Hand-over after the visit to the tile packing hall

The customer stacks shrink-wrapped packs of ceramic tiles by hand and cannot staff two shifts. They want a six-axis industrial robot arm on a pedestal, with a fork gripper. Other tile and brick plants ask for the same, so plan for 3,000 a year.

**Work**
- Rated payload 165 kg, gripper included. Reach 2,655 mm to the wrist centre.
- Packs: up to 80 kg, 360 by 250 mm, 150 to 380 mm high, always upright. The fork itself is rated for 1,170 N.
- Pack centres lie 1,200 to 2,100 mm from the arm's upright axis, any way round. Undersides are 150 to 1,300 mm above the floor.
- Pallets may stand on any side, with no dead sector.
- Six packs a minute, with a quarter turn between infeed and pallet.

**Fits to**
- Infeed table with eight slots, 30 mm wide at 52 mm pitch, open under the pack.
- Eight M24 floor anchors, at the corners and mid-sides of an 800 mm square, in a bay of 1,000 by 1,000 mm.
- Tool face to ISO 9409-1-125, since some buyers bring their own tools.
- Our controller cabinet: 400 V motor supply, cables ending in three size 24B plugs. Air at 6 bar.

**Limits**
- Complete mass up to 1,750 kg, for the hall's lifting gear.
- Abrasive tile dust and scraps of film. No washing down.
- Works cost up to 25,000 euros without the cabinet.

**Who makes it**
We are a mid-sized machine builder with machining, fabrication, coating and assembly in house. Outside we have the usual suppliers of forgings, mouldings, castings, extrusions, printed parts, springs, gears, drives, pneumatics and electronics.

## Design

**What the pallet asks of the arm**

The tines hang 740 mm below the tool face, and the face lies 215 mm from the wrist centre. For the top layer the wrist therefore stands 2,255 mm above the floor. The pack's centre lies 227 mm off the tool axis, so at the worst heading the wrist is 2,327 mm out.

The shoulder is 312 mm forward of J1 and 670 mm above the base. The lower arm is 1,075 mm long. The forearm is 1,280 mm with a 225 mm rise, so 1,300 mm from elbow to wrist. At J2's limit of 76 degrees the reach is 312 + 1,075 sin 76° + 1,300 = 2,655 mm.

On the floor, the wrist for the far top pack would lie √(2,015² + 1,585²) = 2,564 mm from the shoulder, and the two links span only 2,375 mm. The pedestal must be at least 330 mm high. I make it 600 mm, which brings the distance down to 2,243 mm and leaves room for cables inside.

**Holding up the shoulder**

With 165 kg and the forearm level, weight asks an estimated 9,400 N m of J2 at full lean. The J2 reducer is rated for 6,200 N m.

A counterweight 0.5 m behind the axis would need 3,200 / (9.81 × 0.5 × sin 76°) = 670 kg, which breaks the mass limit. A gas spring is compact, but its pressure needs upkeep. I choose three nested steel springs in a closed can, pulling on a pin 210 mm from J2.

- Together they give 76 N/mm and are fitted 140 mm short of free length, so they pull 76 × 140 = 10.6 kN upright.
- At full lean the rod has drawn out 195 mm. The pull is 25.4 kN on a lever of 209 mm, or 5,300 N m.
- J2 is left with 4,800 N m at most over its range, or 5,400 with the load's centre as far out as the wrist allows.

**Where the wrist motors go**

Motors at the wrist would save three long shafts, about 14 kg, which load J3 with some 85 N m. But three of 12.8 kg, moved 1.2 m outward, add 38 × 9.81 × 1.225 = 460 N m. J3 would then hold about 4,175 N m against a rating of 4,200, with next to nothing left for a load whose centre lies beyond the tool face. So they sit behind the elbow and drive three nested shafts through the forearm, and J3 holds 3,800 N m.

J4's reducer is at the forearm's tip. At the wrist centre, one pair of mitre gears turns the second shaft's drive to J5. Another pair drives J6 through two short shafts, joined by spur gears, and a last mitre pair.

**Torque, axis by axis**

Two motor sizes serve six axes, which helps the cost: 30 N m for J1 to J3 and 12 N m for the wrist. Cycloidal reducers are bought with their main bearings.

- **J1:** the loaded arm has about 3,000 kg m². A quarter turn in 2 s takes 1.57 rad/s², or 4,700 N m in bursts. The drive gives 30 × 177.3 × 0.75 = 3,990 N m continuously and 11,970 at a peak.
- **J2 and J3:** 261 to 1, rated 6,200 and 4,200 N m.
- **J4 and J5:** at 7 m/s² sideways, pack and gripper ask about 650 N m, and the pack's offset adds 180. The drives give 1,098 and 1,051 N m.
- **J6:** about 10 kg m² at 20 rad/s² is 200 N m, against 650.

The tilting moments on the reducers' bearings are still to be confirmed with their supplier.

**More than a whole turn**

A fixed post 50 mm wide and a dog with a 20 mm tip, 259 mm from the axis, would cost at least 15 degrees of the circle. Instead a 50 by 40 mm steel bar swings on a pin. The dog leans it 20 degrees against its pocket and stops J1 at 186 degrees either way.

In an overrun the bar bends. Its plastic moment is 345 × 40 × 50² / 4 = 8.6 kN m, so 7.7 kJ bends it by some 50 degrees. It is then renewed.

Thirteen leads and an air hose rise through J1. Cable rated for 360 degrees a metre needs 186 / 360 = 0.52 m of free length, and from the base's feet to the grommet on the turret's table is only 0.42 m. A steel hanger therefore holds the lower grommet inside the pedestal. The free length is 650 mm and the twist 286 degrees a metre. The loops below hang some 330 mm under the base.

**Iron links**

In the lower arm's box, 235 by 222 mm with 12 mm walls, 9,400 N m gives only 13 MPa, so stiffness decides. Aluminium at 70 GPa against 170 would need walls 2.4 times as thick, for about 8% less mass at a much higher price. The mass limit allows iron.

At 3,000 a year, sand casting suits the hollow links: ductile iron for the moving ones, grey iron for the base. It asks for a core in each room, draft, and machining stock on every seat. Heavy bosses need chills or risers.

The spur gears are hobbed and case-hardened 16MnCr5, and the mitre gears are bought. Shafts are turned from quenched and tempered 42CrMo4. The pedestal is welded from S235, and its top is milled afterwards, so that the base bears flat. The motors' encoder caps, 9,000 a year of each size, are moulded.

**A fork that leaves the pack behind**

Eight 22 mm tines enter the infeed's slots. An air cylinder of 50 mm bore and 250 mm stroke pulls them under the pack with π/4 × (50² − 20²) × 0.6 = 990 N. Friction at 0.5 under 80 kg takes 390 N on each face of the tines. An end lock keeps the fork shut if air fails.

When the fork opens, a fixed stripper holds the pack and the tips stop 7 mm clear of it. The back plate and two side guides take its inertia. A hold-down on slots suits packs from about 90 to 430 mm high.

The tines are 10 mm stainless steel. Under 1,170 N with a lever of 162 mm, each sees 146.3 × 162 / 367 = 65 MPa. The frame is laser-cut and milled aluminium plate, because every kilogram of gripper comes off the payload.

**Dust, cables and grease**

Lip seals, O-rings and sealed bearings close the joints, and a wiper cleans the balancer's rod. The stopper's pocket is open below, so dirt falls through. The harness passes J2 in a loop and the elbow in a free arch. The tool line ends on a slip ring with an air union, so J6 does not wind it up.

**Building and servicing it**

The hanger and leads go into the base before it is lowered onto the pedestal. Then come the J1 reducer, turret, J2 reducer, lower arm and balancer. The balancer is closed in a press and pinned in with J2 at zero. Forearm and wrist are built on the bench. Motor gears slide onto keyed shafts and are clamped by a bolt, so no motor bearing takes a pressing force. Each axis has two gauge holes that line up at zero.

**Check against the brief**

- **165 kg:** holding torque is met at J2 (5,400 of 6,200 N m). J3 passes by under a tenth on estimated weights (3,800 of 4,200, with the load's centre at the tool face), so forearm and wrist must be weighed, and the reducers' tilting moments confirmed, before release. With forearm and tool stretched out level, J3 allows that centre only 400 / (165 × 9.81) = 0.25 m beyond the face. For the wrist it must also lie within 0.65 m of J5 and 0.40 m of the J6 axis.
- **Reach:** met, 2,655 mm.
- **Packs:** met. The gripper's space is 370 by 260 mm for packs of 360 by 250, the hold-down covers their 150 to 380 mm of height, and 64 kg of gripper leaves 101 kg for 80.
- **Fork, 1,170 N:** met in the tines (65 MPa, where stainless steel yields at about 210) and in the fork plate (about 62 MPa, or 82 across the screw holes, of 240, if only the 44 mm in front of each slide carries it).
- **Pallet positions:** met, 2,243 of 2,375 mm at the farthest top pack. At the nearest low one the elbow folds to -68 degrees, and its limit is -80.
- **No dead sector:** met, 370 degrees.
- **Six packs a minute:** to be tested. J1's torque allows it.
- **Infeed:** met, 22 mm tines in 30 mm slots.
- **Bay and anchors:** met, with a foot 900 mm square in 1,000, and eight 26 mm holes on the 800 mm square.
- **Tool face, plugs and air:** met, with M10 threads on a 125 mm circle, three 24B sockets, 400 V motors and 6 bar.
- **Mass:** met at an estimated 1,539 of 1,750 kg.
- **Dust:** to be tested. The fork's rails are open below and need blocks with wipers, which aren't specified yet.
- **Cost:** not costed. Castings and bought parts must be priced against the 25,000 euros before release. Iron castings, two motor sizes and bought reducers serve it.

Weak spots that stay open:
- The springs have an estimated fatigue margin of only 17%. They must be shot-peened and pass a fatigue test.
- The stopper's energy margin is small, just over 8 kJ against 7.7, and needs a test, then a thicker bar in a wider pocket if it fails.
- Top speeds hold only for light loads. The controller must slow the axes under heavy ones.
- Off its pedestal, the arm needs a stand, because of the cables below it. It is still to be designed, with more than 330 mm of room under the base.

design.py (build123d, millimetres) builds the pieces and their assembly, and ends with product, the parts list, where each made piece names the folder of its shop programs. Its other words: bodies: what moves as one, the first standing still; joins: how the copies of a body hold; joints: a tree, each at 0 in the pose drawn; stops: copies that meet at the end of a range; loops: pins that close a linkage; couples: gears, screws, belts and cables; followers: pushed along until they touch; springs: their two ends; cables: drawn only; order: each copy with the way it comes from, and how far; show: about six seconds of the product at work; stands: false if it is held, hung or bolted down; mounted: what a wall, door or bench holds; pushed: stays until it is moved on; yearly: how many are made in a year; spec: the ratings, loads, sizes and flows of such a product; drives: what moves each axis; tools: tool points with their payload. Part 1 of 6:

FILE: design.py
"""Six-axis industrial robot, 165 kg at 2,655 mm, on a welded pedestal, with a fork gripper for packs.

Each link is built in its own frame: x forward, y to the robot's left, z up.
"""

import math
from collections import namedtuple
from functools import cache
from types import SimpleNamespace as Sizes

from build123d import *


# ---------------------------------------------------------------- ways and hole patterns

WAYS = {"+X": Vector(1, 0, 0), "-X": Vector(-1, 0, 0), "+Y": Vector(0, 1, 0), "-Y": Vector(0, -1, 0), "+Z": Vector(0, 0, 1), "-Z": Vector(0, 0, -1)}
PITCH = {3: 0.5, 4: 0.7, 5: 0.8, 6: 1, 8: 1.25, 10: 1.5, 12: 1.75, 16: 2, 20: 2.5, 24: 1.5}  # ISO 261: coarse, but for the M24 of a pipe plug
CLEAR = {3: 3.4, 4: 4.5, 5: 5.5, 6: 6.6, 8: 9, 10: 11, 12: 13.5, 16: 17.5, 20: 24}  # ISO 273
DOWEL = Sizes(d=10, length=20, hole=11, wall=2, slot=1)  # slotted spring pin ISO 8752, as fitted
Holes = namedtuple("Holes", "way points d depth kind core seat", defaults=("drill", 0, None))


def spot(axis, level, u, v):
    """The point at a level along an axis; u and v are the other two coordinates, in x, y, z order."""
    return Vector({"X": (level, u, v), "Y": (u, level, v), "Z": (u, v, level)}[axis[-1]])


def polar(r, angle, centre=(0, 0)):
    return centre[0] + r * math.cos(math.radians(angle)), centre[1] + r * math.sin(math.radians(angle))


def circle(r, count, first=0, centre=(0, 0)):
    return [polar(r, first + 360 * k / count, centre) for k in range(count)]


def corners(u, v, centre=(0, 0)):
    return [(centre[0] + i * u, centre[1] + k * v) for i, k in ((1, 1), (-1, 1), (-1, -1), (1, -1))]


def oblong(u0, u1, v0, v1, radius=0):
    return [(u0, v0, radius), (u1, v0, radius), (u1, v1, radius), (u0, v1, radius)]


def both_sides(half):
    return half + [(-u, *more) for u, *more in half[::-1]]


def octagon(u, v, cut, radius=0):
    half = [(u, cut - v), (u, v - cut), (u - cut, v), (cut - u, v)]
    return [(side * a, side * b, radius) for side in (1, -1) for a, b in half]


def drilled(way, level, points, d, depth, seat=None):
    """Holes that open toward way; seat is a counterbore (diameter, depth)."""
    return Holes(way, [spot(way, level, *p) for p in points], d, depth, "drill", 0, seat)


def reamed(way, level, points, d, depth):
    return drilled(way, level, points, d, depth)._replace(kind="ream")


def dowelled(way, level, *points):
    """Holes for the dowels that clock a bolted joint"""
    return reamed(way, level, points, DOWEL.d, DOWEL.hole)


def zero_mark(way, level, point):
    """Each axis has one on both its links. At its zero a gauge with two pins enters both, and the encoder is set"""
    return reamed(way, level, [point], 6, 6)


def mirrored(*points):
    return [(u, -v) for u, v in points]


def tapped(way, level, points, d, depth, core=None):
    """Threads; core is the depth of the tap drill, and equals depth where they go through."""
    return drilled(way, level, points, d, depth)._replace(kind="tap", core=core or depth + 3 * PITCH[d])


# ---------------------------------------------------------------- axes and pose

SHOULDER = (312, 670)  # J2, forward of J1 and above the base face
ARM_LENGTH = 1075
ELBOW_RISE = 225
FOREARM_LENGTH = 1280
WRIST_LENGTH = 215
POSE = {"J1": 33, "J2": 0, "J3": 10, "J4": 0, "J5": -100, "J6": 41}
RANGE = {"J1": (-185, 185), "J2": (-60, 76), "J3": (-80, 200), "J4": (-360, 360), "J5": (-125, 125), "J6": (-360, 360)}
SPEED = {"J1": 130, "J2": 115, "J3": 125, "J4": 180, "J5": 180, "J6": 260}

# ---------------------------------------------------------------- fits, on the radius

SLIP = 0.025  # pilots and spigots
RUN = 0.04  # pins in bushes
PILOT = 0.05  # milled pilots of reducers and links
CLOSE = 0.012  # gauged pilots, H7/h6: the motors, the cheek trunnion, and the J2 and J3 reducers, whose input gears must stand within 0.03 of their axes
PRESS = 0.006  # bearing seats, k5
PUSH = 0.016  # bores of the motor gears, F7: they slide onto the k6 shafts by hand
TIGHT = 0.022  # gear seats and bushes from 30 across
SNUG = 0.014  # gear seats of 15 to 17: 390 MPa in the hub
GAP = 0.05  # between the fixed and the moving part of a bought unit
LEAD = 1  # lead-in chamfer
SPOT_FACE = 2  # cut from the cast skin under the screws of turret, forearm and wrist
DRAFT = 1.5
SHEET = 3
PANEL = 4
SHEET_BEND = 4
CORD, GROOVE_DEPTH, GROOVE_WIDTH = 2.5, 2, 3.4  # O-rings, ISO 3601

# ---------------------------------------------------------------- pedestal and base

PEDESTAL = Sizes(height=600, plate=25, foot=900, top=(720, 630), column=(660, 570), chamfer=135, wall=8, bend=16, duct=200)
LANDS = Sizes(plate=30, faced=27, inner=170)  # the top is milled under both feet after welding, flat to 0.1
WELL = Sizes(length=260, width=380, corner=80)  # in the pedestal's top, under the base, for the cable hanger and the leads
COLUMN_HEIGHT = PEDESTAL.height - PEDESTAL.plate - LANDS.faced
ANCHORS = corners(400, 400) + circle(400, 4)
BASE_BOLTS = corners(320, 215) + corners(265, 270)
BASE = Sizes(length=700, width=600, corner=40, relief=10, feet=180, foot=35, top=210, floor=150, rear=-320, side=-305, pipe=(120, 155))
BASE_PINS = [(320, -160), (320, 160)]
LOCATOR = Sizes(head=16, high=13, lead=4, shank=12, deep=12, land=3.5)  # locating pins DIN 6321, one round and one flattened
GUSSET = Sizes(angle=132, half=9, outline=[(215, 30), (348, 30), (229, 196), (215, 196)])
BASE_CONE = [(0, 30), (298, 30), (294, 58, 30), (232, 152, 40), (229, BASE.top), (0, BASE.top)]
BASE_ROOM = [(0, -5), (262, -5), (262, 45), (272, 55, 8), (220, 134, 15), (58, 134, 6), (56, BASE.pipe[0]), (0, BASE.pipe[0])]
TUNNEL = Sizes(half=128, top=165, flange=28, flange_top=205, blend=28, window=oblong(-110, 110, 38, 140, 20))
HATCH = Sizes(half=116, top=168, ledge=(108, -298), ledge_top=186, window=oblong(-40, 40, 88, 122, 12))
BOX = Sizes(depth=102, half=168, low=10, high=208, wall=8, corner=16, boss=14)
BOX_RECESS = Sizes(at=(96, 55), size=(128, 48), corner=10, deep=3.5, ports=(56, 86))
BOX_SCREWS = corners(BOX.half - 18, 80, (0, 108))
HATCH_SCREWS = corners(102, 66, (0, 89))
SOCKET = Sizes(flange=(43, 140, 6), window=(35, 112), housing=(120, 29), insert=46, deep=14, screws=corners(16, 65), pitch=66)  # Han 24B bulkhead housing
LEVER = Sizes(wide=57, reach=(36, 76, 84), z=(16, 28))  # its two locking levers, which leave 9 between neighbours
SOCKETS = {name: (-112 + k * SOCKET.pitch, 108) for k, name in enumerate(("trunk", "signal", "main"))}
BATTERY_AT = (100, 128)
BATTERY = Sizes(flange=(84, 92, 4), case=(68, 70), out=22, deep=52, screws=corners(37, 41))
AIR_AT = (BATTERY_AT[0], 50)
UNION = (-18, 20)
LUG = Sizes(thick=1.5, long=24, high=3.2)
# The J1 stopper leans over before it stops the turret's dog, at 186 degrees, and so allows more than a whole turn. In an overrun it bends over the lip of its pocket,
# and is then renewed: at 8.6 kN m it takes over 8 kJ before the dog could pass, and the loaded arm at full stretch and speed carries 7.7 kJ. Pocket
STOPPER = Sizes(y=-254, half=25, thick=40, pocket=42, top=294, pivot=50, heel=30, lean=20, lip=40, throat=38, wall=26, back=-200, pin=(25, 90), pin_sunk=2, pad=(38, 206), spring_z=105, plug=16)
DOG = Sizes(y=259, thick=50, tip=228, half=10, foot=70, sunk=20, corner=10, screw=54)  # a wedge whose flanks lie flat on the leaning stopper
DOG_SCREWS = [(side * DOG.screw, DOG.y) for side in (-1, 1)]
PIPE = Sizes(d=76.1, seat=75, bore=66.1, top=412)
# The leads of the harness, which runs in one length from the base's sockets to the elbow: (diameter, across, above), from the middle of a clamp
BUNDLE = {"J3 power": (15, -12, 2), "J4 power": (12, -2, 13), "J5 power": (12, 6, -12), "J6 power": (12, 3, 1), "J3 signal": (7, -12, -11), "J4 signal": (7, -4, -15),
          "J5 signal": (7, 15, -6), "J6 signal": (7, -4, -7), "tool": (6, 13, 2), "air": (10, 10, 11)}
BUNDLE_Y = 11
# What rises through the pipe: (diameter, x, y)
RISERS = {"J1 power": (15, 5, -22), "J2 power": (15, 20, -12), "J1 signal": (7, -11, -19), "J2 signal": (7, -3, -13),
          **{name: (d, -above, BUNDLE_Y - across) for name, (d, across, above) in BUNDLE.items()}}
COLLAR = Sizes(r=59, flange=5, neck=45, room=40, grommet=(420, 440), screws=circle(53, 3, 90))
LOOP = Sizes(clamps=[(-150, 65), (-150, -65)], pad=126, y=75, drop=-60)  # from their clamps under the base's floor, the leads dip into the pedestal
TWIST_LENGTH = 650  # straight up the J1 axis, from the hanger's grommet to the turret's
HANGER = Sizes(thick=8, bend=12, leg=-90, half=40, eye=65, play=0.25, corner=6)
HANGER_PIN = Sizes(d=8, length=20, proud=7, hole=14, play=0.2)  # dowel pins ISO 2338 m6, which keep the hanger in place while the leads are clamped

# ---------------------------------------------------------------- motors

MAIN = Sizes(side=174, cut=49, flange=20, length=205, pilot=114.3, bolts=70.7, bolt=12, shaft=32, tip=50, key=10, journal=35, bearing=(72, 17),
             stator=(160, 96), brake=130, skirt=168, dome=94, cap=44, socket=64, cap_screws=circle(72, 4, 45), draw=10, power=40, lead=15, torque=30, peak=90)
SMALL = Sizes(side=130, cut=39, flange=14, length=150, pilot=110, bolts=51.3, bolt=8, shaft=24, tip=44, key=8, journal=30, bearing=(55, 13),
              stator=(118, 70), brake=96, skirt=126, dome=74, cap=34, socket=49, cap_screws=circle(53, 4, 45), draw=8, power=23, lead=12, torque=12, peak=35)
MOTOR = Sizes(pilot=9, groove=4.5, shoulder=12, post=6, posts=circle(23, 3, 60), signal=12, socket=10, socket_back=32)
CAP = Sizes(wall=2.5, skirt=14, slope=8, boss=5, cord=2, squeezed=1.6)
BOARD = Sizes(d=56, thick=1.6)
MAGNET = Sizes(d=6, thick=2.5, proud=3)  # NdFeB, magnetised across, on a non-magnetic stub of the rotor

# ---------------------------------------------------------------- reducers: z = 0 is the output face, and the input lies toward -z

CARRIER_BOLTS = [polar(r, group + 14 * k) for group in (30, 150, 270) for r, row in ((108, range(-3, 4)), (89, (-1.5, -0.5, 0.5, 1.5))) for k in row]
TURRET_BOLTS = [polar(160, a) for a in (*range(30, 151, 15), 208, 222, 318, 332)]
WRIST_BOLTS = [polar(55, side * a) for a in range(11, 132, 24) for side in (1, -1)]
REDUCER = {
    "J1": Sizes(rim=228, flange=(-95, -55), pilot=190, pilot_end=-115, body=184, back=-130, nose=192, front=-13, carrier=178, bolts=circle(210, 16, 11.25), bolt=16, sunk=0, face=305, pin=polar(210, 0)),
    "J2": Sizes(rim=168, flange=(-40, -16), pilot=141, pilot_end=-58, body=135, back=-92, nose=136, front=-4, carrier=124, bolts=circle(155, 24), bolt=12, sunk=0, face=90, pin=polar(155, 97.5)),
    "J3": Sizes(rim=162, flange=(-38, -16), pilot=136, pilot_end=-56, body=131, back=-72, nose=134, front=-4, carrier=124, bolts=circle(149, 24), bolt=12, sunk=0, face=245, pin=polar(149, 97.5)),
    "J4": Sizes(rim=113, flange=(-45, -7), pilot=91, pilot_end=-57, body=89, back=-60, nose=93, front=-2, carrier=86, bolts=circle(102, 12, 15), bolt=8, sunk=9, face=1045, pin=polar(102, 30)),
    "J5": Sizes(rim=112, flange=(-34, -20), pilot=88, pilot_end=-46, body=84, back=-50, nose=88, front=-4, carrier=76, bolts=circle(101, 16, 11.25), bolt=8, sunk=0, face=-52, pin=polar(101, 180)),
    "J6": Sizes(rim=92, flange=(-35, -19), pilot=70, pilot_end=-45, body=67, back=-47, nose=73, front=-2, carrier=63, bolts=circle(82, 12, 15), bolt=8, sunk=0, face=195, pin=polar(82, 150)),
}
CARRIER_PIN = {"J1": polar(160, 0), "J2": polar(108, 90), "J3": polar(108, 90), "J4": polar(77, 0), "J5": polar(55, 148), "J6": polar(52, 105)}
RECESS = Sizes(r=69, depth=14, bore=21, crank=17.5, spigot=8, seal=74)
END_CAP = Sizes(d=32, width=5, floor=-11, way=30)  # shuts the middle of the J6 carrier, through which an anvil reaches the input shaft
CRANK = Sizes(module=1.25, teeth=90, sun=18, pins=52, width=12, off=1.5, spline=15)
CRANK_RADIUS = CRANK.module * (CRANK.teeth + CRANK.sun) / 2
RATIO = {"J1": 50, "J4": 61, "J5": 60, "J6": 45}

# ---------------------------------------------------------------- turret

TABLE = Sizes(r=270, low=300, top=352, hump=142, hump_top=396, boss=402, room=126, ceiling=376, seat=(28, SPOT_FACE))
J1_GEARS = Sizes(module=3, pinion=22, wheel=78, low=338, high=368, bore=80, hub=95, web=356, pilot=50, screws=circle(70, 6))
J1_RELIEF = 112  # the shoulder over the centre gear's bearing touches its outer ring only
J1_MOTOR = Sizes(at=(0, -J1_GEARS.module * (J1_GEARS.pinion + J1_GEARS.wheel) / 2), face=440, neck=68, plate=30, boss=18, boss_face=-226, boss_z=388)
WALL = (-42, 34)
TRUNNION = (-305, 628)
TRUNNION_BOSS = 54
TRUNNION_SCREWS = circle(35, 4, 45)
WALL_OUTLINE = [(-255, 340), (262, 340), (300, 380), (325, 500), (300, 760), (150, 792), (-316, 680), (-340, 592), (-295, 535, 60), (-255, 430, 100)]
WALL_WINDOW = [(-180, 390, 15), (118, 390, 15), (118, 700, 110), (-180, 660, 70)]
WALL_POCKETS = [[(136, 346, 10), (240, 346, 10), (290, 478, 10), (215, 505, 40), (136, 600, 4)],
                [(-240, 346, 10), (-196, 346, 10), (-196, 668, 30), (110, 722, 10), (130, 768, 8), (-236, 681, 10), (-240, 590, 20), (-268, 545, 20), (-240, 440, 60)]]
WALL_RECESS = oblong(-28, 6, 358, 428, 8)
DRIVER_WAY = Sizes(r=18, angle=40)  # a notch in the window's corner, through which a straight driver reaches the screw of the balancer's crank pin
ARCH_PAD = [(58, 762), (76, 797, 8), (136, 816, 6), (146, 780)]
LIFTING_BOSS = Sizes(at=(-4, -4), r=22, low=748, top=792)
PROW = [(235, 302), (272, 302), (314, 320, 10), (314, 385, 60), (340, 505), (235, 505)]
HOUSING = Sizes(r=172, back=-58, step=136, step_back=-72, motor=-90, wall=36)
BUTTRESS = {345: [(104, -30), (104, -192, 14), (180, -192, 20), (256, -66, 14), (258, -30)], 525: [(212, -30), (212, -80, 14), (283, -80, 14), (306, -54, 14), (322, -30)]}
BUTTRESS_ROOM = {335: [(165, -25), (160, -176, 4), (174, -176, 6), (232, -64, 8), (232, -25)], 495: [(210, -25), (210, -82, 4), (260, -82, 6), (285, -58, 8), (285, -25)]}
PLATFORM = [(-255, 60), (215, 150), (55, 405, 40), (-255, 405, 25)]
PLATFORM_LOW = 316
UPRIGHT = Sizes(y=(346, 396), outline=[(-255, 340), (-95, 340), (-262, 660), (-345, 594), (-295, 535, 60), (-255, 430, 100)])
FORK_PADS = Sizes(x=138, half=50, face=-272, z=(318, 366), pitch=24)
BUFFER = Sizes(d=36, high=14, stud=10)
J2_STOP = Sizes(r=216, inner=190, outer=246, at=59, half=10, y=-5, horn=240, buffer_y=16)

# ---------------------------------------------------------------- lower arm: z, back, front, inner face, outer face

ARM_ROWS = [(0, -160, 186, 95, 228), (60, -148, 187, 95, 238), (120, -115, 188, 95, 256), (185, -82, 188, 95, 281), (255, -60, 188, 95, 304), (385, -47, 188, 104, 326),
            (560, -47, 188, 140, 330), (730, -52, 188, 178, 330), (850, -76, 186, 200, 330), (957, -124, 176, 212, 328), (1020, -150, 165, 215, 326), (1075, -158, 158, 215, 326)]
ARM = Sizes(edge=18, wall=12, room=(60, 1000), parting=256, scoop=170, horn=948, pad=126, floor=30, pocket=134, boss=42, rib=11, core_hole=50, bead=(32, 3), core_holes=[(69, 300), (69, 752)],
            clamps=[(70, 430), (70, 500)], clamp_face=336, lug=50, lug_boss=34, lug_face=162, lug_back=100, stop_root=(80, 28))
J3_STOP = Sizes(r=205, inner=180, outer=232, at=-94, half=9, y=160, horn=236, horn_y=194, buffer_y=180)

# ---------------------------------------------------------------- balancer: z along the rod, from the trunnions

BALANCER = Sizes(y=190, throw=210, r=142, wall=12, belt=116, rear=-150, seat=268, front=295, cheek=150, boss=45, socket=26, lid=42, ledge=18, mouth=114, catch=(102, 20), screws=circle(131, 6, 30),
                 lugs=[(114, -58), (-114, 236)], lug_face=108)
BALANCER_TILT = math.degrees(math.atan2(SHOULDER[1] - TRUNNION[1], SHOULDER[0] - TRUNNION[0]))
BALANCER_SPAN = math.dist(SHOULDER, TRUNNION) - BALANCER.throw
CRANK_PIN = polar(BALANCER.throw, 180 + BALANCER_TILT)
BUSH = Sizes(bore=45, d=53, short=25, long=44)  # ISO 4379
BUSH_FIT = BUSH.d + 2 * TIGHT
ROD = Sizes(thread=33, pitch=2, tail=-180, shoulder=-118, nose=305, tip=345)
PISTON = Sizes(r=110, back=-168, nut=-148, recess=38)  # dished into the lid, which gives the coils their length; unpinned, it lands on a ledge there
ROD_GUIDE = Sizes(d=76.1, bore=51.1, seat=70, tail=90, shoulder=250, wiper=(55, 7), relief=54, set_back=30)
EYE = Sizes(r=42, shank=26)
PIN_SEAT = 40
PIN_WASHER = Sizes(d=56, thick=15, gap=1)  # it spans the lug's bore, clear of the pin's end, so that the screw draws the pin's shoulder tight
# Each coil stands on a step of its own in piston and can, which centres it, and the middle one is wound the other way.
# Together they give 76 N/mm: 10.7 kN with the lower arm upright, and 25.5 kN at full lean, where their wires see 630, 650 and 710 MPa and stay 36 mm from solid
SPRINGS = {"outer": Sizes(d=224, wire=21, coils=7, free=560, fitted=420, seat=-152), "middle": Sizes(d=176, wire=17, coils=9, free=560, fitted=420, seat=-148),
           "inner": Sizes(d=136, wire=14, coils=11.5, free=560, fitted=420, seat=-144)}
STOPPER_SPRING = Sizes(d=13, wire=1.6, coils=28, free=106, fitted=HATCH.half - STOPPER.plug - STOPPER.half)

# ---------------------------------------------------------------- elbow casing and forearm

GEARBOX = Sizes(back=130, front=250, half=137, low=88, top=365, corner=24, wall=13, end=20, face=24, mouth=150, seal=84.5)
GEARBOX_SIDE = Sizes(high=6, ports=[(190, 320), (190, 135)], boss=18, rib=8, pad=oblong(142, 238, 186, 264, 12), threads=[(160, 225), (220, 225)])
CHIN = Sizes(y=(-112, 150), window=(130, 32), window_size=(34, 72), outline=[(138, 100), (138, 84), (100, 84), (100, -95, 15), (168, -125, 20), (246, -62, 25), (246, 100)],
             room=[(113, 72, 8), (113, -86, 8), (166, -109, 10), (232, -56, 12), (232, 72, 8)], pad=oblong(-100, 46, -54, 80, 8), duct=oblong(-90, -2, -20, 44, 16),
             clamp=(25, 12), clip=(-44, 66), bosses=[(134, -54), (134, -86)], boss=11, boss_face=-117)
J3_HOUSING = Sizes(r=166, flange=168, motor=35, wall=26)
WRIST_GEARS = Sizes(module=2, pinion=32, wheel=64, width=18, plane={"J6": 156, "J5": 180, "J4": 204})
WRIST_CENTRES = WRIST_GEARS.module * (WRIST_GEARS.pinion + WRIST_GEARS.wheel) / 2
WRIST_MOTORS = {name: polar(WRIST_CENTRES, angle, (0, ELBOW_RISE)) for name, angle in (("J4", 45), ("J5", 135), ("J6", 225))}
MOTOR_PAD = [(-133, 92, 20), (-3, 92, 14), (-3, 204, 6), (22, 204, 6), (22, 228, 6), (133, 228, 14), (133, 358, 20), (-133, 358, 20)]
WRIST_MOTOR_SCREWS = [p for at in WRIST_MOTORS.values() for p in corners(SMALL.bolts, SMALL.bolts, at) if math.dist(p, (0, ELBOW_RISE)) > SMALL.bolts]
SERVICE = Sizes(at=(192, 0), half=(42, 52), face=-120, window=(26, 36), screws=corners(34, 44), outlets={"air": (0, -20), "tool": (0, 20)})
FOREARM = Sizes(flange=124, flange_end=272, faced=98, root=92, start=375, end=925, half=73, cut=37, blend=30, bore=63, nose=968, pads=(423, 590, 757), pad=24, pad_top=80, bolts=circle(108, 12, 15))
FOREARM_PIN = polar(108, 90)
BULKHEAD = Sizes(back=952, front=968, hole=72, seal=(50, 80, 8), ports=979)  # closes the grease room of the J4 reducer

# ---------------------------------------------------------------- wrist

NECK = [(0, -235), (92, -235), (92, -210, 2), (66, -210, 3), (52, -135, 80), (52, 0), (0, 0)]
NECK_SEAT = Sizes(inner=69, x=NECK[2][1] - SPOT_FACE)  # the faced back of the flange, on which its screws bear
HEAD = [(0, -52), (68, -52), (68, -24, 8), (55, 10, 30), (53, 54, 8), (42, 58, 4), (41, 82), (0, 82)]
MITRES = {"large": Sizes(module=2.5, teeth=28, face=12, front=31, back=72, hub=48, bore=35), "small": Sizes(module=2.5, teeth=20, face=12, front=19, back=37, hub=30, bore=16)}
MITRE_ROOM = {"large": 40.5, "small": 30.5}  # cored, 3.7 clear of the teeth
TRANSFER = Sizes(module=2, teeth=57, y=108, width=18, bore=17)
LAY = TRANSFER.module * TRANSFER.teeth
YOKE = Sizes(ring=(-72, -54), nose=78, shoulder=136, barrel=37, cheek=(96, 132), floor=105, r=76, rim=13, cover=10, collar=60, collar_end=84, ports=143)
PRESS_PORT = Sizes(d=24, plug=12, mouth=-82, seat=(26, 13), core=44, boss=20, floor=-50)  # on the lay shaft's axis, for the ram and the anvil that fit its gears
CHEEK_SCREWS = [polar(YOKE.r - YOKE.rim / 2, a, (x, 0)) for x, angles in ((0, (100, 180, 260)), (LAY, (260, 100, 327, 33))) for a in angles]
CHEEK_TRUNNION = Sizes(d=80, spigot=53, deep=5, lip=42, top=106.5, seal=(80, 95, 8), screws=circle(32.5, 6))
TRUNNION_SEAL = Sizes(d=74, cord=1.5, groove=36.5, width=2.1, depth=1.2)  # O-ring in the wrist body's face, outside the trunnion's screws
GASKET = Sizes(thick=1, fitted=0.8)
J5_COVER = Sizes(flange=24, dome=93, high=36, room=22, seat=14)
# ISO 9409-1-125: pilots of 160 h8 and 80 H7, M10 threads and pin holes of 10 H7 on a circle of 125
FLANGE = Sizes(r=80, thick=20, pilot=80, pilot_depth=8, spigot=25, screws=[p for first in (15, 45, 75) for p in circle(52, 3, first)], pins=circle(62.5, 2),
               bolts=[polar(62.5, a) for a in range(30, 360, 30) if a != 180])
BEARINGS = {"6819": (95, 120, 13), "6816 2RS": (80, 100, 10), "6010": (50, 80, 16), "6010 2RS": (50, 80, 16), "6907 2RS": (35, 55, 10), "6204": (20, 47, 14), "6204 2RS": (20, 47, 14),
            "6203 2RS": (17, 40, 12), "6903 2RS": (17, 30, 7), "6202": (15, 35, 11), "HK2016": (17, 26, 16)}  # ISO 15; the last is a needle cup with its inner ring
# These ball bearings are pressed on both rings, which takes up all of a normal clearance, so they have a larger one (ISO 5753)
BEARING_CLEARANCE = {**dict.fromkeys(("6010", "6010 2RS", "6907 2RS", "6204", "6204 2RS"), "C3"), **dict.fromkeys(("6203 2RS", "6903 2RS"), "C4")}
SEAT = {name: outside - 2 * PRESS for name, (_, outside, _) in BEARINGS.items()}
SEAT["6202"] = BEARINGS["6202"][1] + 2 * PRESS  # H7: it slides into the casing
SEAT["6819"] = BEARINGS["6819"][1] + 2 * CLOSE  # H7: the turret slides over it; the pinion rides on the turret, so the load stands still on this ring
NECK_BEARINGS = (-190, -88)
CROSS_BEARINGS = (38, 84)
SHOULDERS = {80: 75, 47: 41}  # a bearing's outside: the bore of the shoulder behind it
CIRCLIPS = {80: (83.5, 2.5), 47: (49.5, 1.75), 30: (31.4, 1.2)}  # DIN 472: bore: groove, thickness
CIRCLIP_PLAY = 0.15
# DIN 6885; every key lies in a press fit
KEYS = {"small": Sizes(w=5, h=5, length=14, sunk=3), "long": Sizes(w=5, h=5, length=18, sunk=3), "large": Sizes(w=10, h=6, length=16, sunk=3), "wide": Sizes(w=14, h=6, length=20, sunk=2.5)}
SPLINE = Sizes(module=1, shift=0.8, backlash=0.02, run_out=15)  # JIS D 2001, flank fit: wherever a drive shaft is plugged in

# Shafts: where they start, their steps (diameter, end, fit), their bore, the middles of their keys, and the spline (size, length) beyond the last step
SHAFTS = {
    "J4 tube": Sizes(start=226, steps=[(48, 250, TIGHT), (50, 266, PRESS), (55, 950, 0), (50, 970, -SLIP)], bore=40, key="wide", keys=(237,), spline=(50, 43)),
    "J5 tube": Sizes(start=194, steps=[(34, 214, TIGHT), (35, 224, PRESS), (38, 1045, 0)], bore=24, key="large", keys=(204,), spline=(35, 24)),
    "J6 shaft": Sizes(start=139, steps=[(15, 150, PRESS), (16, 174, SNUG), (17, 192, PRESS), (20, 1072, 0)], bore=0, key="long", keys=(164,), spline=(17, 20)),
    "J5 sleeve": Sizes(start=1060, steps=[(49, 1090, 0), (50, 1106, PRESS), (56, 1192, 0), (50, 1208, PRESS), (35, 1226, TIGHT), (35, 1242, -PRESS)], bore=24, key="large", keys=(1217,), spline=None),
    "J6 spindle": Sizes(start=1111, steps=[(15, 1128, SNUG), (17, 1135, PRESS), (20, 1226, 0), (17, 1243, PRESS), (16, 1261, SNUG)], bore=0, key="small", keys=(1119.5, 1252), spline=None),
    "Cross shaft": Sizes(start=19, steps=[(16, 37, SNUG), (20, 52, PRESS), (26, 84, 0), (20, 108, PRESS), (17, 126, SNUG)], bore=0, key="small", keys=(28, 117), spline=None),
}
# The centre gears of the two tubes each hold the bearing of the next shaft within: hub, the nose that bears on an inner ring, that bearing and its floor
GEAR_HUBS = {"J4": Sizes(r=34, nose=27.5, bearing="6907 2RS", floor=224), "J5": Sizes(r=26, nose=20, bearing="6203 2RS", floor=192)}
NOSE = 3  # the length of such a nose
CHIP_ROOM = 4  # the groove in which a blind keyway or spline ends
UNDERCUT = 2  # the same at the floor of a bearing seat
SLEEVE_BORE = Sizes(spline_end=1085, seat=1122)
COUPLING = Sizes(d=26, bore=15, start=1087, spline_end=1107, end=1128, nose=9.5, room=20.5)
TUBE_BEARING = 250
SPINDLE_BEARINGS = (1128, 1226)

# ---------------------------------------------------------------- harness fittings

CLAMP = Sizes(width=30, inside=48, high=44, foot=62, screws=(-49, 49))
HARNESS = 40
MOTOR_LEADS = {"J1 power": (15, 11, -8), "J2 power": (15, -11, -8), "J1 signal": (7, 11, 11), "J2 signal": (7, -11, 11)}  # in their clamp, as in the bundle
CLIP = Sizes(at=(-34, 34), bore=22, foot=4)
TURRET_CLAMP = Sizes(at=(55, 325), turn=-65)
GUARD = Sizes(outline=[(-310, 408, 8), (-152, 408, 8), (-152, 480), (-180, 480), (-180, 640), (-122, 700), (-122, 738, 6), (-208, 738, 6), (-310, 490, 20)], screws=[(-232, 440), (-262, 540), (-200, 680)], y=-48)
OUTRIGGER = Sizes(x=(195, 242), z=(165, 295), y=142, reach=275, screws=[(212, 235), (212, 278)], clamp=(250, 230))

# ---------------------------------------------------------------- gripper: z = 0 at the tool flange, the fork toward -y

SPACER = Sizes(d=150, high=80, bore=44)
SWIVEL = Sizes(r=115, bore=76, rotor=88, foot=12, low=-64, top=-8, screws=circle(105, 4, 45), lug=30)
DECK = Sizes(half=185, y=(-235, 357), thick=15)
SKIRT = Sizes(thick=12, high=100)
FORK = Sizes(y=-190, thick=15, half=200, top=-116, shoulder=-186, low=-690, slots=56, slot=11, slot_z=(-615, -215), rib=-372, stroke=250)
COMB = Sizes(thick=10, bend=15, tines=8, pitch=52, tine=22, lap=45, drop=50, reach=280, nose=2, bevel=25)
RAIL = Sizes(x=140, y=(-220, 240), w=20, h=18, pitch=60, screws=8, block=(44, 74, 26), high=30, blocks=(-153, -77))  # size 20 profile rail
SLIDE = Sizes(w=44, length=148, low=-180)
CYLINDER = Sizes(bore=50, side=65, z=-132, rod=20, length=106 + FORK.stroke, bolts=23.25, boss=(40, 29), thread=16, cap=38)  # ISO 15552
SWITCH = Sizes(length=28, wide=6.4, high=5, off=8)  # in two slots of the cylinder's barrel
# The pack stands between stripper, back plate and side guides, which take its inertia. The tines run in under the stripper, and draw back clear of the pack
STRIPPER = Sizes(y=(85, 97), low=-680, neck=112, window=oblong(-78, 78, -650, -275, 6), lead_hole=(75, -150))
SIDE_GUIDE = Sizes(thick=6, z=(-630, -330), screws=(-610, -480, -350))
HOLDER = Sizes(half=75, z=(-360, -270), reach=200, thick=8, clamp=6, screws=corners(56, 22, (0, -306)))
SENSORS = (-345, -500, -660)
VALVE = Sizes(at=(-110, 285), size=(60, 120, 45), screws=[(-18, -51), (18, 51)])


# ================================================================ sketches and features

CUT = Mode.SUBTRACT


def rim(points, place):
    """A closed wire through corners (u, v) or (u, v, radius); place turns u and v into a point."""
    at, runs = [place(*p[:2]) for p in points], []
    for k, p in enumerate(points):
        here, radius = at[k], p[2] if len(p) > 2 else 0
        if not radius:
            runs.append([here])
            continue
        back, on = (at[k - 1] - here).normalized(), (at[(k + 1) % len(at)] - here).normalized()
        half = math.radians(back.get_angle(on)) / 2
        leg, crown = radius / math.tan(half), radius / math.sin(half) - radius
        runs.append([here + back * leg, here + (back + on).normalized() * crown, here + on * leg])
    edges = []
    for run, after in zip(runs, runs[1:] + runs[:1]):
        if len(run) == 3:
            edges.append(Edge.make_three_point_arc(*run))
        if (after[0] - run[-1]).length > 1e-6:
            edges.append(Edge.make_line(run[-1], after[0]))
    return Wire(edges)


def sketch(axis, level, outline):
    return Face(rim(outline, lambda u, v: spot(axis, level, u, v)))


def pad(axis, outline, start, end, draft=0, edge=0, mode=Mode.ADD):
    """Extrudes an outline along an axis. It narrows by draft; edge rounds its far rim, or (near, far) both."""
    way = WAYS["+" + axis] * math.copysign(1, end - start)
    face = sketch(axis, start, outline)
    if face.normal_at().dot(way) < 0:
        face = sketch(axis, start, outline[::-1])
    if not edge:
        return extrude(face, abs(end - start), taper=draft, mode=mode)
    body = extrude(face, abs(end - start), taper=draft, mode=Mode.PRIVATE).solid()
    for k, radius in zip((0, -1), edge if isinstance(edge, tuple) else (0, edge)):
        if radius:
            body = body.fillet(radius, body.faces().sort_by(Axis((0, 0, 0), way))[k].edges())
    return add(body, mode=mode)


def turn(axis, profile, at=(0, 0), mode=Mode.ADD):
    """Revolves a profile of (radius, level) about an axis through at."""
    face = Face(rim(profile, lambda r, level: spot(axis, level, at[0] - r, at[1])))
    return revolve(face, Axis(spot(axis, 0, *at), WAYS["+" + axis]), mode=mode)


def solid_of(profile):
    return [(0, profile[0][1]), *profile, (0, profile[-1][1])]


def disc(axis, r, start, end, at=(0, 0), draft=0, edge=0, mode=Mode.ADD):
    top = r - abs(end - start) * math.tan(math.radians(draft))
    return turn(axis, [(0, start), (r, start), (top, end, edge), (0, end)], at, mode)


def ring(axis, inner, outer, start, end, at=(0, 0), mode=Mode.ADD):
    return turn(axis, [(inner, start), (outer, start), (outer, end), (inner, end)], at, mode)


def bore(axis, d, mouth, floor, at=(0, 0), stock=0, lead=LEAD):
    """A machined seat with a lead-in; with stock, the smaller hole that the casting has there."""
    inward = math.copysign(1, floor - mouth)
    if stock:
        return disc(axis, d / 2 - stock, mouth - inward * stock, floor - inward * stock, at, mode=CUT)
    return turn(axis, [(0, mouth), (d / 2 + lead, mouth), (d / 2, mouth + inward * lead), (d / 2, floor), (0, floor)], at, CUT)


def spigot(axis, r, root, tip, at=(0, 0), lead=LEAD):
    back = math.copysign(lead, root - tip)
    return turn(axis, [(0, root), (r, root), (r, tip + back), (r - lead, tip), (0, tip)], at)


def facing(way, point=(0, 0, 0), x=None):
    """The place at a point whose z points along way."""
    return Location(Plane(origin=point, x_dir=WAYS[x or ("+Y" if way[-1] == "X" else "+X")], z_dir=WAYS[way]))


def drill(*groups):
    tools = []
    for h in groups:
        steps = [(h.seat[0] / 2, h.seat[1])] if h.seat else []
        steps.append((h.d / 2, h.depth))
        if h.core > h.depth:
            steps.append(((h.d - PITCH[h.d]) / 2, h.core))
        profile = [(0, 0)]
        for r, depth in steps:
            profile += [(r, profile[-1][1]), (r, -depth)]
        tool = Solid.revolve(sketch("Y", 0, profile + [(0, profile[-1][1])]), 360, Axis.Z)
        tools += [tool.moved(facing(h.way, p)) for p in h.points]
    add(tools, mode=CUT)


def belt(r0, r1, span):
    """The outline round two circles, at u = 0 and u = span."""
    lean = math.degrees(math.asin((r1 - r0) / span))
    arcs = [(r1, span, -90 - lean, 90 + lean), (r0, 0, 90 + lean, 270 - lean)]
    return [(*polar(r / math.cos(math.radians(b - a) / 6), a + (b - a) * k / 6, (u, 0)), r) for r, u, a, b in arcs for k in (1, 3, 5)]


def beside(r, angle, off, centre=(0, 0)):
    """The point at r along a ray, and off to its left."""
    return polar(off, angle + 90, polar(r, angle, centre))


def flank(module, teeth, backlash, shift=0, reach=(-1.25, 1)):
    """Points (radius, half the tooth's angle) up a 20 degree involute; reach gives its root and tip, in modules from the pitch circle."""
    pitch = module * teeth / 2
    base = pitch * math.cos(math.radians(20))
    involute = lambda r: math.tan(math.acos(base / r)) - math.acos(base / r)
    half = (module * (math.pi / 2 + 2 * shift * math.tan(math.radians(20))) - backlash) / (2 * pitch) + involute(pitch)
    low, tip = max(base, pitch + reach[0] * module), pitch + reach[1] * module
    return [(r, math.degrees(half - involute(r))) for r in (low, (low + tip) / 2, tip)]


def backlash_of(module):
    return round(0.06 * module, 2)


def toothed(module, teeth, level, side=None):
    """The section of a spur gear, with a tooth on +x; side is a flank other than the standard one."""
    root, edges = side[0][0] if side else module * (teeth / 2 - 1.25), []
    side = side or flank(module, teeth, backlash_of(module))
    at = lambda r, angle: Vector(*polar(r, angle), level)
    for k in range(teeth):
        mid, (low, wide), (tip, narrow) = 360 * k / teeth, side[0], side[-1]
        edges += [Edge.make_three_point_arc(*(at(r, mid + way * a) for r, a in side)) for way in (-1, 1)]
        edges.append(Edge.make_three_point_arc(at(tip, mid - narrow), at(tip, mid), at(tip, mid + narrow)))
        edges.append(Edge.make_three_point_arc(at(root, mid + wide), at(root, mid + 180 / teeth), at(root, mid + 360 / teeth - wide)))
        if low > root:
            edges += [Edge.make_line(at(root, mid + way * wide), at(low, mid + way * wide)) for way in (-1, 1)]
    return Face(Wire(edges))


def spline_of(size):
    """Its teeth, and the radii of the shaft's tips, of the neck in which the hob runs out, and of the hub's bore."""
    teeth = size // SPLINE.module - 2
    return Sizes(teeth=teeth, tip=size / 2 - 0.1 * SPLINE.module, neck=size / 2 - 1.5 * SPLINE.module, bore=teeth * SPLINE.module / 2)


def spline_hole(size):
    """The outline that the broach cuts in a hub."""
    teeth = spline_of(size).teeth
    side = flank(SPLINE.module, teeth, 0, SPLINE.shift, (-0.1, 1.15))
    return [polar(r, 360 * k / teeth + way * a) for k in range(teeth) for way in (-1, 1) for r, a in side[::-way]]


def keyway_top(d, key):
    return d / 2 + key.h - key.sunk + 0.3


def keyed_bore(d, width, top, start, end):
    turn("Z", [(0, start), (d / 2 + 0.5, start), (d / 2, start + 0.5), (d / 2, end - 0.5), (d / 2 + 0.5, end), (0, end)], mode=CUT)
    pad("Z", oblong(0, top, -width / 2, width / 2), start, end, mode=CUT)


def circlip_groove(axis, d, level, way, at=(0, 0)):
    groove, thick = CIRCLIPS[d]
    disc(axis, groove / 2, level, level + way * (thick + CIRCLIP_PLAY), at, mode=CUT)


def seal_groove(r, level):
    ring("Z", r - GROOVE_DEPTH, r + 1, level - GROOVE_WIDTH / 2, level + GROOVE_WIDTH / 2, mode=CUT)


def shifted(points, by):
    return [(p[0] + by[0], p[1] + by[1], *p[2:]) for p in points]


def centred(u, v, radius=0, at=(0, 0)):
    return shifted(oblong(-u / 2, u / 2, -v / 2, v / 2, radius), at)


def gasket(outline, windows, holes):
    with BuildPart() as part:
        pad("Z", outline, 0, GASKET.thick)
        for window in windows:
            pad("Z", window, 0, GASKET.thick, mode=CUT)
        drill(*[drilled("-Z", 0, [at], d, GASKET.thick) for d, at in holes])
    return part.part


def seat_of(joint):
    """Where a reducer's flange bears on its housing, along the joint's axis."""
    return REDUCER[joint].face + REDUCER[joint].flange[0]


def pilot_floor(joint):
    return REDUCER[joint].face + REDUCER[joint].pilot_end - 2


# ================================================================ pedestal


def make_pedestal_foot():
    with BuildPart() as part:
        pad("Z", centred(PEDESTAL.foot, PEDESTAL.foot, 30), 0, PEDESTAL.plate)
        drill(drilled("-Z", 0, ANCHORS, 26, PEDESTAL.plate), drilled("-Z", 0, [(0, 0)], PEDESTAL.duct, PEDESTAL.plate))
    return part.part


PEDESTAL_HOLES = {"bolts": drilled("+Z", LANDS.faced, BASE_BOLTS, CLEAR[20], LANDS.faced), "pins": reamed("+Z", LANDS.faced, BASE_PINS, LOCATOR.shank, LOCATOR.deep + 1)}


def pedestal_top_blank():
    with BuildPart() as part:
        pad("Z", centred(*PEDESTAL.top, 15), 0, LANDS.plate)
        pad("Z", centred(WELL.length, WELL.width, WELL.corner), 0, LANDS.plate, mode=CUT)
    return part.part


def make_pedestal_top():
    length, width = PEDESTAL.top
    with BuildPart() as part:
        add(pedestal_top_blank())
        for side in (-1, 1):
            pad("Z", oblong(side * LANDS.inner, side * length, -width, width), LANDS.faced, LANDS.plate, mode=CUT)
        drill(*PEDESTAL_HOLES.values())
    return part.part


def shell_line(inset):
    """The corners of half the eight-sided column, so far inside its skin."""
    x, y = PEDESTAL.column[0] / 2 - inset, PEDESTAL.column[1] / 2 - inset
    cut, radius = PEDESTAL.chamfer - inset * (2 - math.sqrt(2)), PEDESTAL.bend + PEDESTAL.wall - inset
    return [(0, -y), (x - cut, -y, radius), (x, cut - y, radius), (x, y - cut, radius), (x - cut, y, radius), (0, y)]


def make_pedestal_shell():
    with BuildPart() as part:
        pad("Z", shell_line(0) + shell_line(PEDESTAL.wall)[::-1], 0, COLUMN_HEIGHT)
    return part.part

# ================================================================ base

BASE_HOLES = {
    "feet": drilled("+Z", BASE.foot, BASE_BOLTS, CLEAR[20], BASE.foot, seat=(40, 2)),
    "reducer": tapped("+Z", BASE.top, REDUCER["J1"].bolts, 16, 34),
    "stopper pin": reamed("-Y", BASE.side, [(0, STOPPER.pivot)], STOPPER.pin[0], STOPPER.pin[1] + STOPPER.pin_sunk),
    **{f"spring {way}": tapped(way, WAYS[way].X * (HATCH.half + 2), [(STOPPER.y, STOPPER.spring_z)], STOPPER.plug, STOPPER.plug + 6, HATCH.half - STOPPER.throat) for way in ("+X", "-X")},
    "clamps": tapped("-Z", LOOP.pad, [(x, y + off) for x, y in LOOP.clamps for off in CLAMP.screws], 8, 12),
    "hanger pins": reamed("-Z", LOOP.pad, LOOP.clamps, HANGER_PIN.d, HANGER_PIN.hole),
    "locating pins": reamed("-Z", 0, BASE_PINS, LOCATOR.head, LOCATOR.high + 2),
    "case dowel": dowelled("+Z", BASE.top, REDUCER["J1"].pin),
    "J1 zero": zero_mark("+X", BASE_CONE[4][0] + 1, (0, 195)),
    "box": tapped("-X", BASE.rear, BOX_SCREWS, 8, 18),
    "hatch": tapped("-Y", BASE.side, HATCH_SCREWS, 8, 16),
    "earth": tapped("-X", BASE.rear, [(0, 170)], 8, 14),
    "drain": tapped("+Y", BASE_CONE[3][0], [(0, 168)], 10, 14, 52),
}


def leaning(z, off=0):
    """The stopper's lower flank at a height, when it leans, or a line so far beyond it."""
    lean = math.radians(STOPPER.lean)
    return (z - STOPPER.pivot) * math.tan(lean) + STOPPER.half / math.cos(lean) + off, z


STOPPER_WAIST = STOPPER.pivot + (STOPPER.throat - leaning(STOPPER.pivot)[0]) / math.tan(math.radians(STOPPER.lean))
STOPPER_POCKET = both_sides([(STOPPER.throat, 0), leaning(STOPPER_WAIST), (*leaning(HATCH.top), STOPPER.lip), (HATCH.half, HATCH.top), (HATCH.half, BASE.top)])
STOPPER_HOUSING = both_sides([(STOPPER.throat + STOPPER.wall, BASE.relief), leaning(STOPPER_WAIST, STOPPER.wall), leaning(BASE.floor - 10, STOPPER.wall)])


def base_casting(stock=0):
    pilot = REDUCER["J1"].pilot
    with BuildPart() as part:
        sole = centred(BASE.length, BASE.width, BASE.corner)
        pad("Z", sole, 0, BASE.foot, DRAFT, edge=4)
        if stock:
            pad("Z", sole, 0, -stock)
        pad("Y", oblong(-BASE.feet, BASE.feet, -20, BASE.relief, 6), -BASE.width, BASE.width, mode=CUT)
        pad("Z", oblong(-BASE.length, BASE.rear + 4, -BASE.feet - 4, BASE.feet + 4, 8), -5, BASE.foot + 5, mode=CUT)
        turn("Z", BASE_CONE[:-1] + [(r, z + stock) for r, z in BASE_CONE[-2:]])
        # Cable tunnel to the rear, with a gusset to each rear foot, and the stopper's block on the right
        pad("Z", oblong(BASE.rear + 5, 0, -TUNNEL.half, TUNNEL.half), BASE.foot - 5, TUNNEL.top, DRAFT, edge=10)
        pad("X", [(-BOX.half - 4, BASE.relief), (BOX.half + 4, BASE.relief), (BOX.half, TUNNEL.flange_top, 16), (-BOX.half, TUNNEL.flange_top, 16)], BASE.rear - stock, BASE.rear + TUNNEL.flange)
        pad("Y", [(-HATCH.half - 4, BASE.relief), (HATCH.half + 4, BASE.relief), (HATCH.half, HATCH.top, 12), (-HATCH.half, HATCH.top, 12)], BASE.side - stock, 0)
        pad("Z", oblong(-HATCH.ledge[0], HATCH.ledge[0], HATCH.ledge[1], -pilot, 8), BASE.floor, HATCH.ledge_top, DRAFT, edge=4)
        pad("Z", oblong(-STOPPER.pad[0], STOPPER.pad[0], STOPPER.y, -pilot, 8), BASE.floor, STOPPER.pad[1], DRAFT, edge=2)
        flange = BASE.rear + TUNNEL.flange
        blend = [(flange - 8, TUNNEL.top - 8), (flange - 8, TUNNEL.flange_top - 2), (flange, TUNNEL.flange_top - 2), (flange + TUNNEL.blend, TUNNEL.top - 2), (flange + TUNNEL.blend, TUNNEL.top - 8)]
        pad("Y", blend, 16 - TUNNEL.half, TUNNEL.half - 16)
        for side in (-1, 1):
            web = pad("Y", GUSSET.outline, -GUSSET.half - 5, GUSSET.half + 5, mode=Mode.PRIVATE) & pad("Z", centred(BASE.length + 20, 2 * GUSSET.half + 8), 0, BASE.top, DRAFT, mode=Mode.PRIVATE)
            add(Rot(0, 0, side * GUSSET.angle) * web)
        # Cored rooms: cables below the floor, grease above it
        turn("Z", BASE_ROOM, mode=CUT)
        pad("X", TUNNEL.window, BASE.rear - stock, -205, mode=CUT)
        turn("Z", [(0, BASE.pipe[1] + stock), (56, BASE.pipe[1] + stock), (58, BASE.floor), (pilot - 4, BASE.floor, 12), (pilot - 4, BASE.top + 5), (0, BASE.top + 5)], mode=CUT)
        disc("Z", PIPE.seat / 2 - 2, 100, BASE.top, mode=CUT)
        # The stopper's pocket is walled off from the cables, and open below to let dirt through
        pad("Y", STOPPER_HOUSING, BASE.side + STOPPER.wall / 2, STOPPER.back)
        pad("Y", STOPPER_POCKET, STOPPER.y - STOPPER.pocket / 2, STOPPER.y + STOPPER.pocket / 2, mode=CUT)
        pad("Y", HATCH.window, BASE.side - stock, STOPPER.y, mode=CUT)
        for at in LOOP.clamps:
            pad("Z", centred(CLAMP.width + 4, 2 * CLAMP.foot + 4, 6, at), BASE.floor - 5, LOOP.pad, DRAFT)
        if not stock:
            bore("Z", 2 * pilot, BASE.top, pilot_floor("J1"))
            bore("Z", PIPE.seat, BASE.pipe[1], BASE.pipe[0] + 5)
    return part.part


def make_base():
    with BuildPart() as part:
        add(base_casting())
        drill(*BASE_HOLES.values())
    return part.part


BOX_OUTLINE = oblong(-BOX.half, BOX.half, BOX.low, BOX.high, BOX.corner)
BOX_HOLES = drilled("+Z", BOX.depth, BOX_SCREWS, CLEAR[8], BOX.depth)
BOX_PORTS = tapped("+X", BOX.half - BOX_RECESS.deep, [(v, BOX_RECESS.at[1]) for v in BOX_RECESS.ports], 10, BOX.wall, BOX.wall)


def box_room():
    """The room's half width, floor and ceiling, the size of the bosses in its corners, and its outline."""
    u, low, high, boss = BOX.half - BOX.wall - 3, BOX.low + BOX.wall + 3, BOX.high - BOX.wall - 3, BOX.boss + 6
    quarter = lambda i, v, k: [(i * u, v + k * boss, 5), (i * (u - boss), v + k * boss, 12), (i * (u - boss), v, 5)]
    return u, low, high, boss, quarter(1, high, -1) + quarter(-1, high, -1)[::-1] + quarter(-1, low, 1) + quarter(1, low, 1)[::-1]


def box_casting(stock=0):
    u, low, high, boss, room = box_room()
    with BuildPart() as part:
        pad("Z", BOX_OUTLINE, 0, BOX.depth + stock, DRAFT)
        if stock:
            pad("Z", BOX_OUTLINE, 0, -stock)
        pad("Z", room, -stock, BOX.depth + stock, mode=CUT)
        for side in (-1, 1):  # ledges for the cable ties
            pad("Y", oblong(side * (u - 9), side * (u + 2), 20, 29, 2), low + boss - 2, high - boss + 2)
    return part.part


def make_connector_box():
    with BuildPart() as part:
        add(box_casting())
        pad("X", centred(*BOX_RECESS.size, BOX_RECESS.corner, BOX_RECESS.at), BOX.half, BOX.half - BOX_RECESS.deep, mode=CUT)
        drill(BOX_HOLES, BOX_PORTS)
    return part.part


PANEL_OUTLINE = oblong(3 - BOX.half, BOX.half - 3, BOX.low + 3, BOX.high - 3, BOX.corner - 3)
PANEL_HOLES = tapped("+Z", PANEL, [p for at in SOCKETS.values() for p in shifted(SOCKET.screws, at)] + shifted(BATTERY.screws, BATTERY_AT), 4, PANEL, PANEL)


def make_connector_panel():
    with BuildPart() as part:
        pad("Z", PANEL_OUTLINE, 0, PANEL)
        for at in SOCKETS.values():
            pad("Z", centred(*SOCKET.window, 2, at), 0, PANEL, mode=CUT)
        pad("Z", centred(BATTERY.case[0] + 1, BATTERY.case[1] + 1, 6, BATTERY_AT), 0, PANEL, mode=CUT)
        drill(PANEL_HOLES, drilled("-Z", 0, BOX_SCREWS, CLEAR[8], PANEL), drilled("-Z", 0, [AIR_AT], 16.5, PANEL))
    return part.part


@cache
def make_box_gasket():
    return gasket(PANEL_OUTLINE, [box_room()[-1]], [(CLEAR[8], at) for at in BOX_SCREWS])


def make_hatch_cover():
    with BuildPart() as part:
        pad("Z", oblong(-HATCH.half, HATCH.half, BASE.relief, HATCH.top, 12), 0, SHEET)
        drill(drilled("-Z", 0, HATCH_SCREWS, CLEAR[8], SHEET))
    return part.part


STOPPER_HOLE = drilled("+Z", STOPPER.thick, [(0, 0)], STOPPER.pin[0] + 0.5, STOPPER.thick)


def make_stopper():
    with BuildPart() as part:
        pad("Z", oblong(-STOPPER.half, STOPPER.half, -STOPPER.heel, STOPPER.top - STOPPER.pivot), 0, STOPPER.thick)
        drill(STOPPER_HOLE)
    return part.part


DOG_TOP = TABLE.low + DOG.sunk
DOG_SEAT = (2 * DOG.foot, DOG.thick + 2 * DOG.corner, DOG.corner)
DOG_HOLES = tapped("+Z", DOG_TOP, DOG_SCREWS, 16, DOG.sunk, DOG.sunk)


def dog_blank(stock=0):
    root, foot = DOG.half + (TABLE.low - DOG.tip) * math.tan(math.radians(STOPPER.lean)), DOG.foot - PILOT + stock
    with BuildPart() as part:
        pad("Y", both_sides([(DOG.half, DOG.tip, 4), (root, TABLE.low, 5), (foot, TABLE.low), (foot, DOG_TOP + stock)]), DOG.y - DOG.thick / 2, DOG.y + DOG.thick / 2)
    return part.part


def make_stop_dog():
    """Its foot is let into the turret, so that the ends of the seat take the blow and the two screws only its tilt"""
    with BuildPart() as part:
        add(dog_blank())
        drill(DOG_HOLES)
    return part.part


PIPE_PROFILE = [(PIPE.seat / 2 - LEAD, BASE.pipe[0] + 5), (PIPE.seat / 2 + 2 * TIGHT, BASE.pipe[0] + 7), (PIPE.seat / 2 + 2 * TIGHT, BASE.pipe[1] + 2), (PIPE.d / 2, BASE.pipe[1] + 4),
                (PIPE.d / 2, TABLE.ceiling), (PIPE.seat / 2, TABLE.ceiling + 2), (PIPE.seat / 2, PIPE.top - 3), (PIPE.seat / 2 - LEAD, PIPE.top)]


def make_cable_pipe():
    with BuildPart() as part:
        turn("Z", PIPE_PROFILE + [(PIPE.bore / 2, PIPE.top), (PIPE.bore / 2, PIPE_PROFILE[0][1])])
    return part.part


COLLAR_OUTSIDE = [(COLLAR.neck - LEAD, COLLAR.grommet[1]), (COLLAR.neck, COLLAR.grommet[1] - LEAD), (COLLAR.neck, TABLE.boss + COLLAR.flange), (COLLAR.r, TABLE.boss + COLLAR.flange), (COLLAR.r, TABLE.boss)]
COLLAR_INSIDE = [(COLLAR.room, TABLE.boss), (COLLAR.room, COLLAR.grommet[0] - 5), (PIPE.bore / 2, COLLAR.grommet[0]), (PIPE.bore / 2, COLLAR.grommet[1])]
COLLAR_HOLES = drilled("+Z", TABLE.boss + COLLAR.flange, COLLAR.screws, CLEAR[6], COLLAR.flange)


def make_grommet_collar():
    """Holds a grommet of the J1 leads: one on the turret, above the pipe, and one upside down in the hanger"""
    with BuildPart() as part:
        turn("Z", COLLAR_OUTSIDE + COLLAR_INSIDE)
        drill(COLLAR_HOLES)
    return part.part


# ================================================================ turret

# Each horn carries a buffer that the lower arm's block meets one degree past the range: (angle, side)
J2_HORNS = [(J2_STOP.at - RANGE["J2"][1] - J2_STOP.half - 1, -1), (J2_STOP.at - RANGE["J2"][0] + J2_STOP.half + 1, 1)]
TRUNNION_FACES = (GUARD.y, UPRIGHT.y[1] + 4)
PIN_SCREW_AT = shifted([CRANK_PIN], SHOULDER)[0]
TURRET_HOLES = {
    "carrier": drilled("+Z", TABLE.top, TURRET_BOLTS, CLEAR[16], TABLE.top - REDUCER["J1"].face, seat=TABLE.seat),
    "J1 motor": tapped("+Z", J1_MOTOR.face, corners(MAIN.bolts, MAIN.bolts, J1_MOTOR.at), 12, 24, J1_MOTOR.plate),
    "reducer": tapped("+Y", seat_of("J2"), shifted(REDUCER["J2"].bolts, SHOULDER), 12, 26, seat_of("J2") - HOUSING.back),
    "J2 motor": tapped("-Y", HOUSING.motor, corners(MAIN.bolts, MAIN.bolts, SHOULDER), 12, 23),
    "right trunnion": tapped("-Y", TRUNNION_FACES[0], shifted(TRUNNION_SCREWS, TRUNNION), 8, 18),
    "left trunnion": tapped("+Y", TRUNNION_FACES[1], shifted(TRUNNION_SCREWS, TRUNNION), 8, 18),
    "guard": tapped("-Y", GUARD.y - 22, GUARD.screws, 8, 16),
    "fork pads": tapped("-Y", FORK_PADS.face, [(i * FORK_PADS.x + k * FORK_PADS.pitch, sum(FORK_PADS.z) / 2) for i in (-1, 1) for k in (-1.5, -0.5, 0.5, 1.5)], 12, 24),
    "dog": drilled("+Z", TABLE.top, DOG_SCREWS, CLEAR[16], TABLE.top - DOG_TOP, seat=TABLE.seat),
    "eyebolt": tapped("+Z", LIFTING_BOSS.top, [LIFTING_BOSS.at], 16, 28),
    "clamp": tapped("+Z", TABLE.top, [polar(off, TURRET_CLAMP.turn, TURRET_CLAMP.at) for off in CLAMP.screws], 8, 14),
    "J1 grease": tapped("+Z", TABLE.hump_top, [(-70, 80), (70, 80)], 10, TABLE.hump_top - TABLE.ceiling, TABLE.hump_top - TABLE.ceiling),
    "J2 grease": tapped("-Y", HOUSING.step_back, [polar(112, a, SHOULDER) for a in (90, 180)], 10, 14, 48),
    "pinion grease": tapped("-Y", J1_MOTOR.boss_face, [(0, J1_MOTOR.boss_z)], 10, 14, 30),
    "collar": tapped("+Z", TABLE.boss, COLLAR.screws, 6, 9, 11),
    "carrier dowel": dowelled("-Z", REDUCER["J1"].face, CARRIER_PIN["J1"]),
    "case dowel": dowelled("+Y", seat_of("J2"), *shifted(mirrored(REDUCER["J2"].pin), SHOULDER)),
    "J1 zero": zero_mark("+X", TABLE.r, (0, 318)),
    "J2 zero": zero_mark("+X", SHOULDER[0] + HOUSING.r, (-30, SHOULDER[1])),
}


def slanted(r, angle, off, y, side, centre=(0, 0)):
    """The place of a buffer on a face that runs beside a ray from a joint's axis."""
    u, v = beside(r, angle, off, centre)
    return Plane(origin=(u, y, v), x_dir=(0, 1, 0), z_dir=spot("Y", 0, *polar(1, angle + 90 * side)))


J2_BUFFERS = [slanted(J2_STOP.r, angle, side * BUFFER.high, J2_STOP.buffer_y, -side, SHOULDER) for angle, side in J2_HORNS]
BUFFER_HOLE = tapped("+Z", 0, [(0, 0)], 8, 14)


def buffer_holes(planes):
    for plane in planes:
        with Locations(plane):
            Cylinder(BUFFER_HOLE.d / 2, BUFFER_HOLE.depth, align=(Align.CENTER, Align.CENTER, Align.MAX), mode=CUT)
            Cylinder((BUFFER_HOLE.d - PITCH[8]) / 2, BUFFER_HOLE.core, align=(Align.CENTER, Align.CENTER, Align.MAX), mode=CUT)
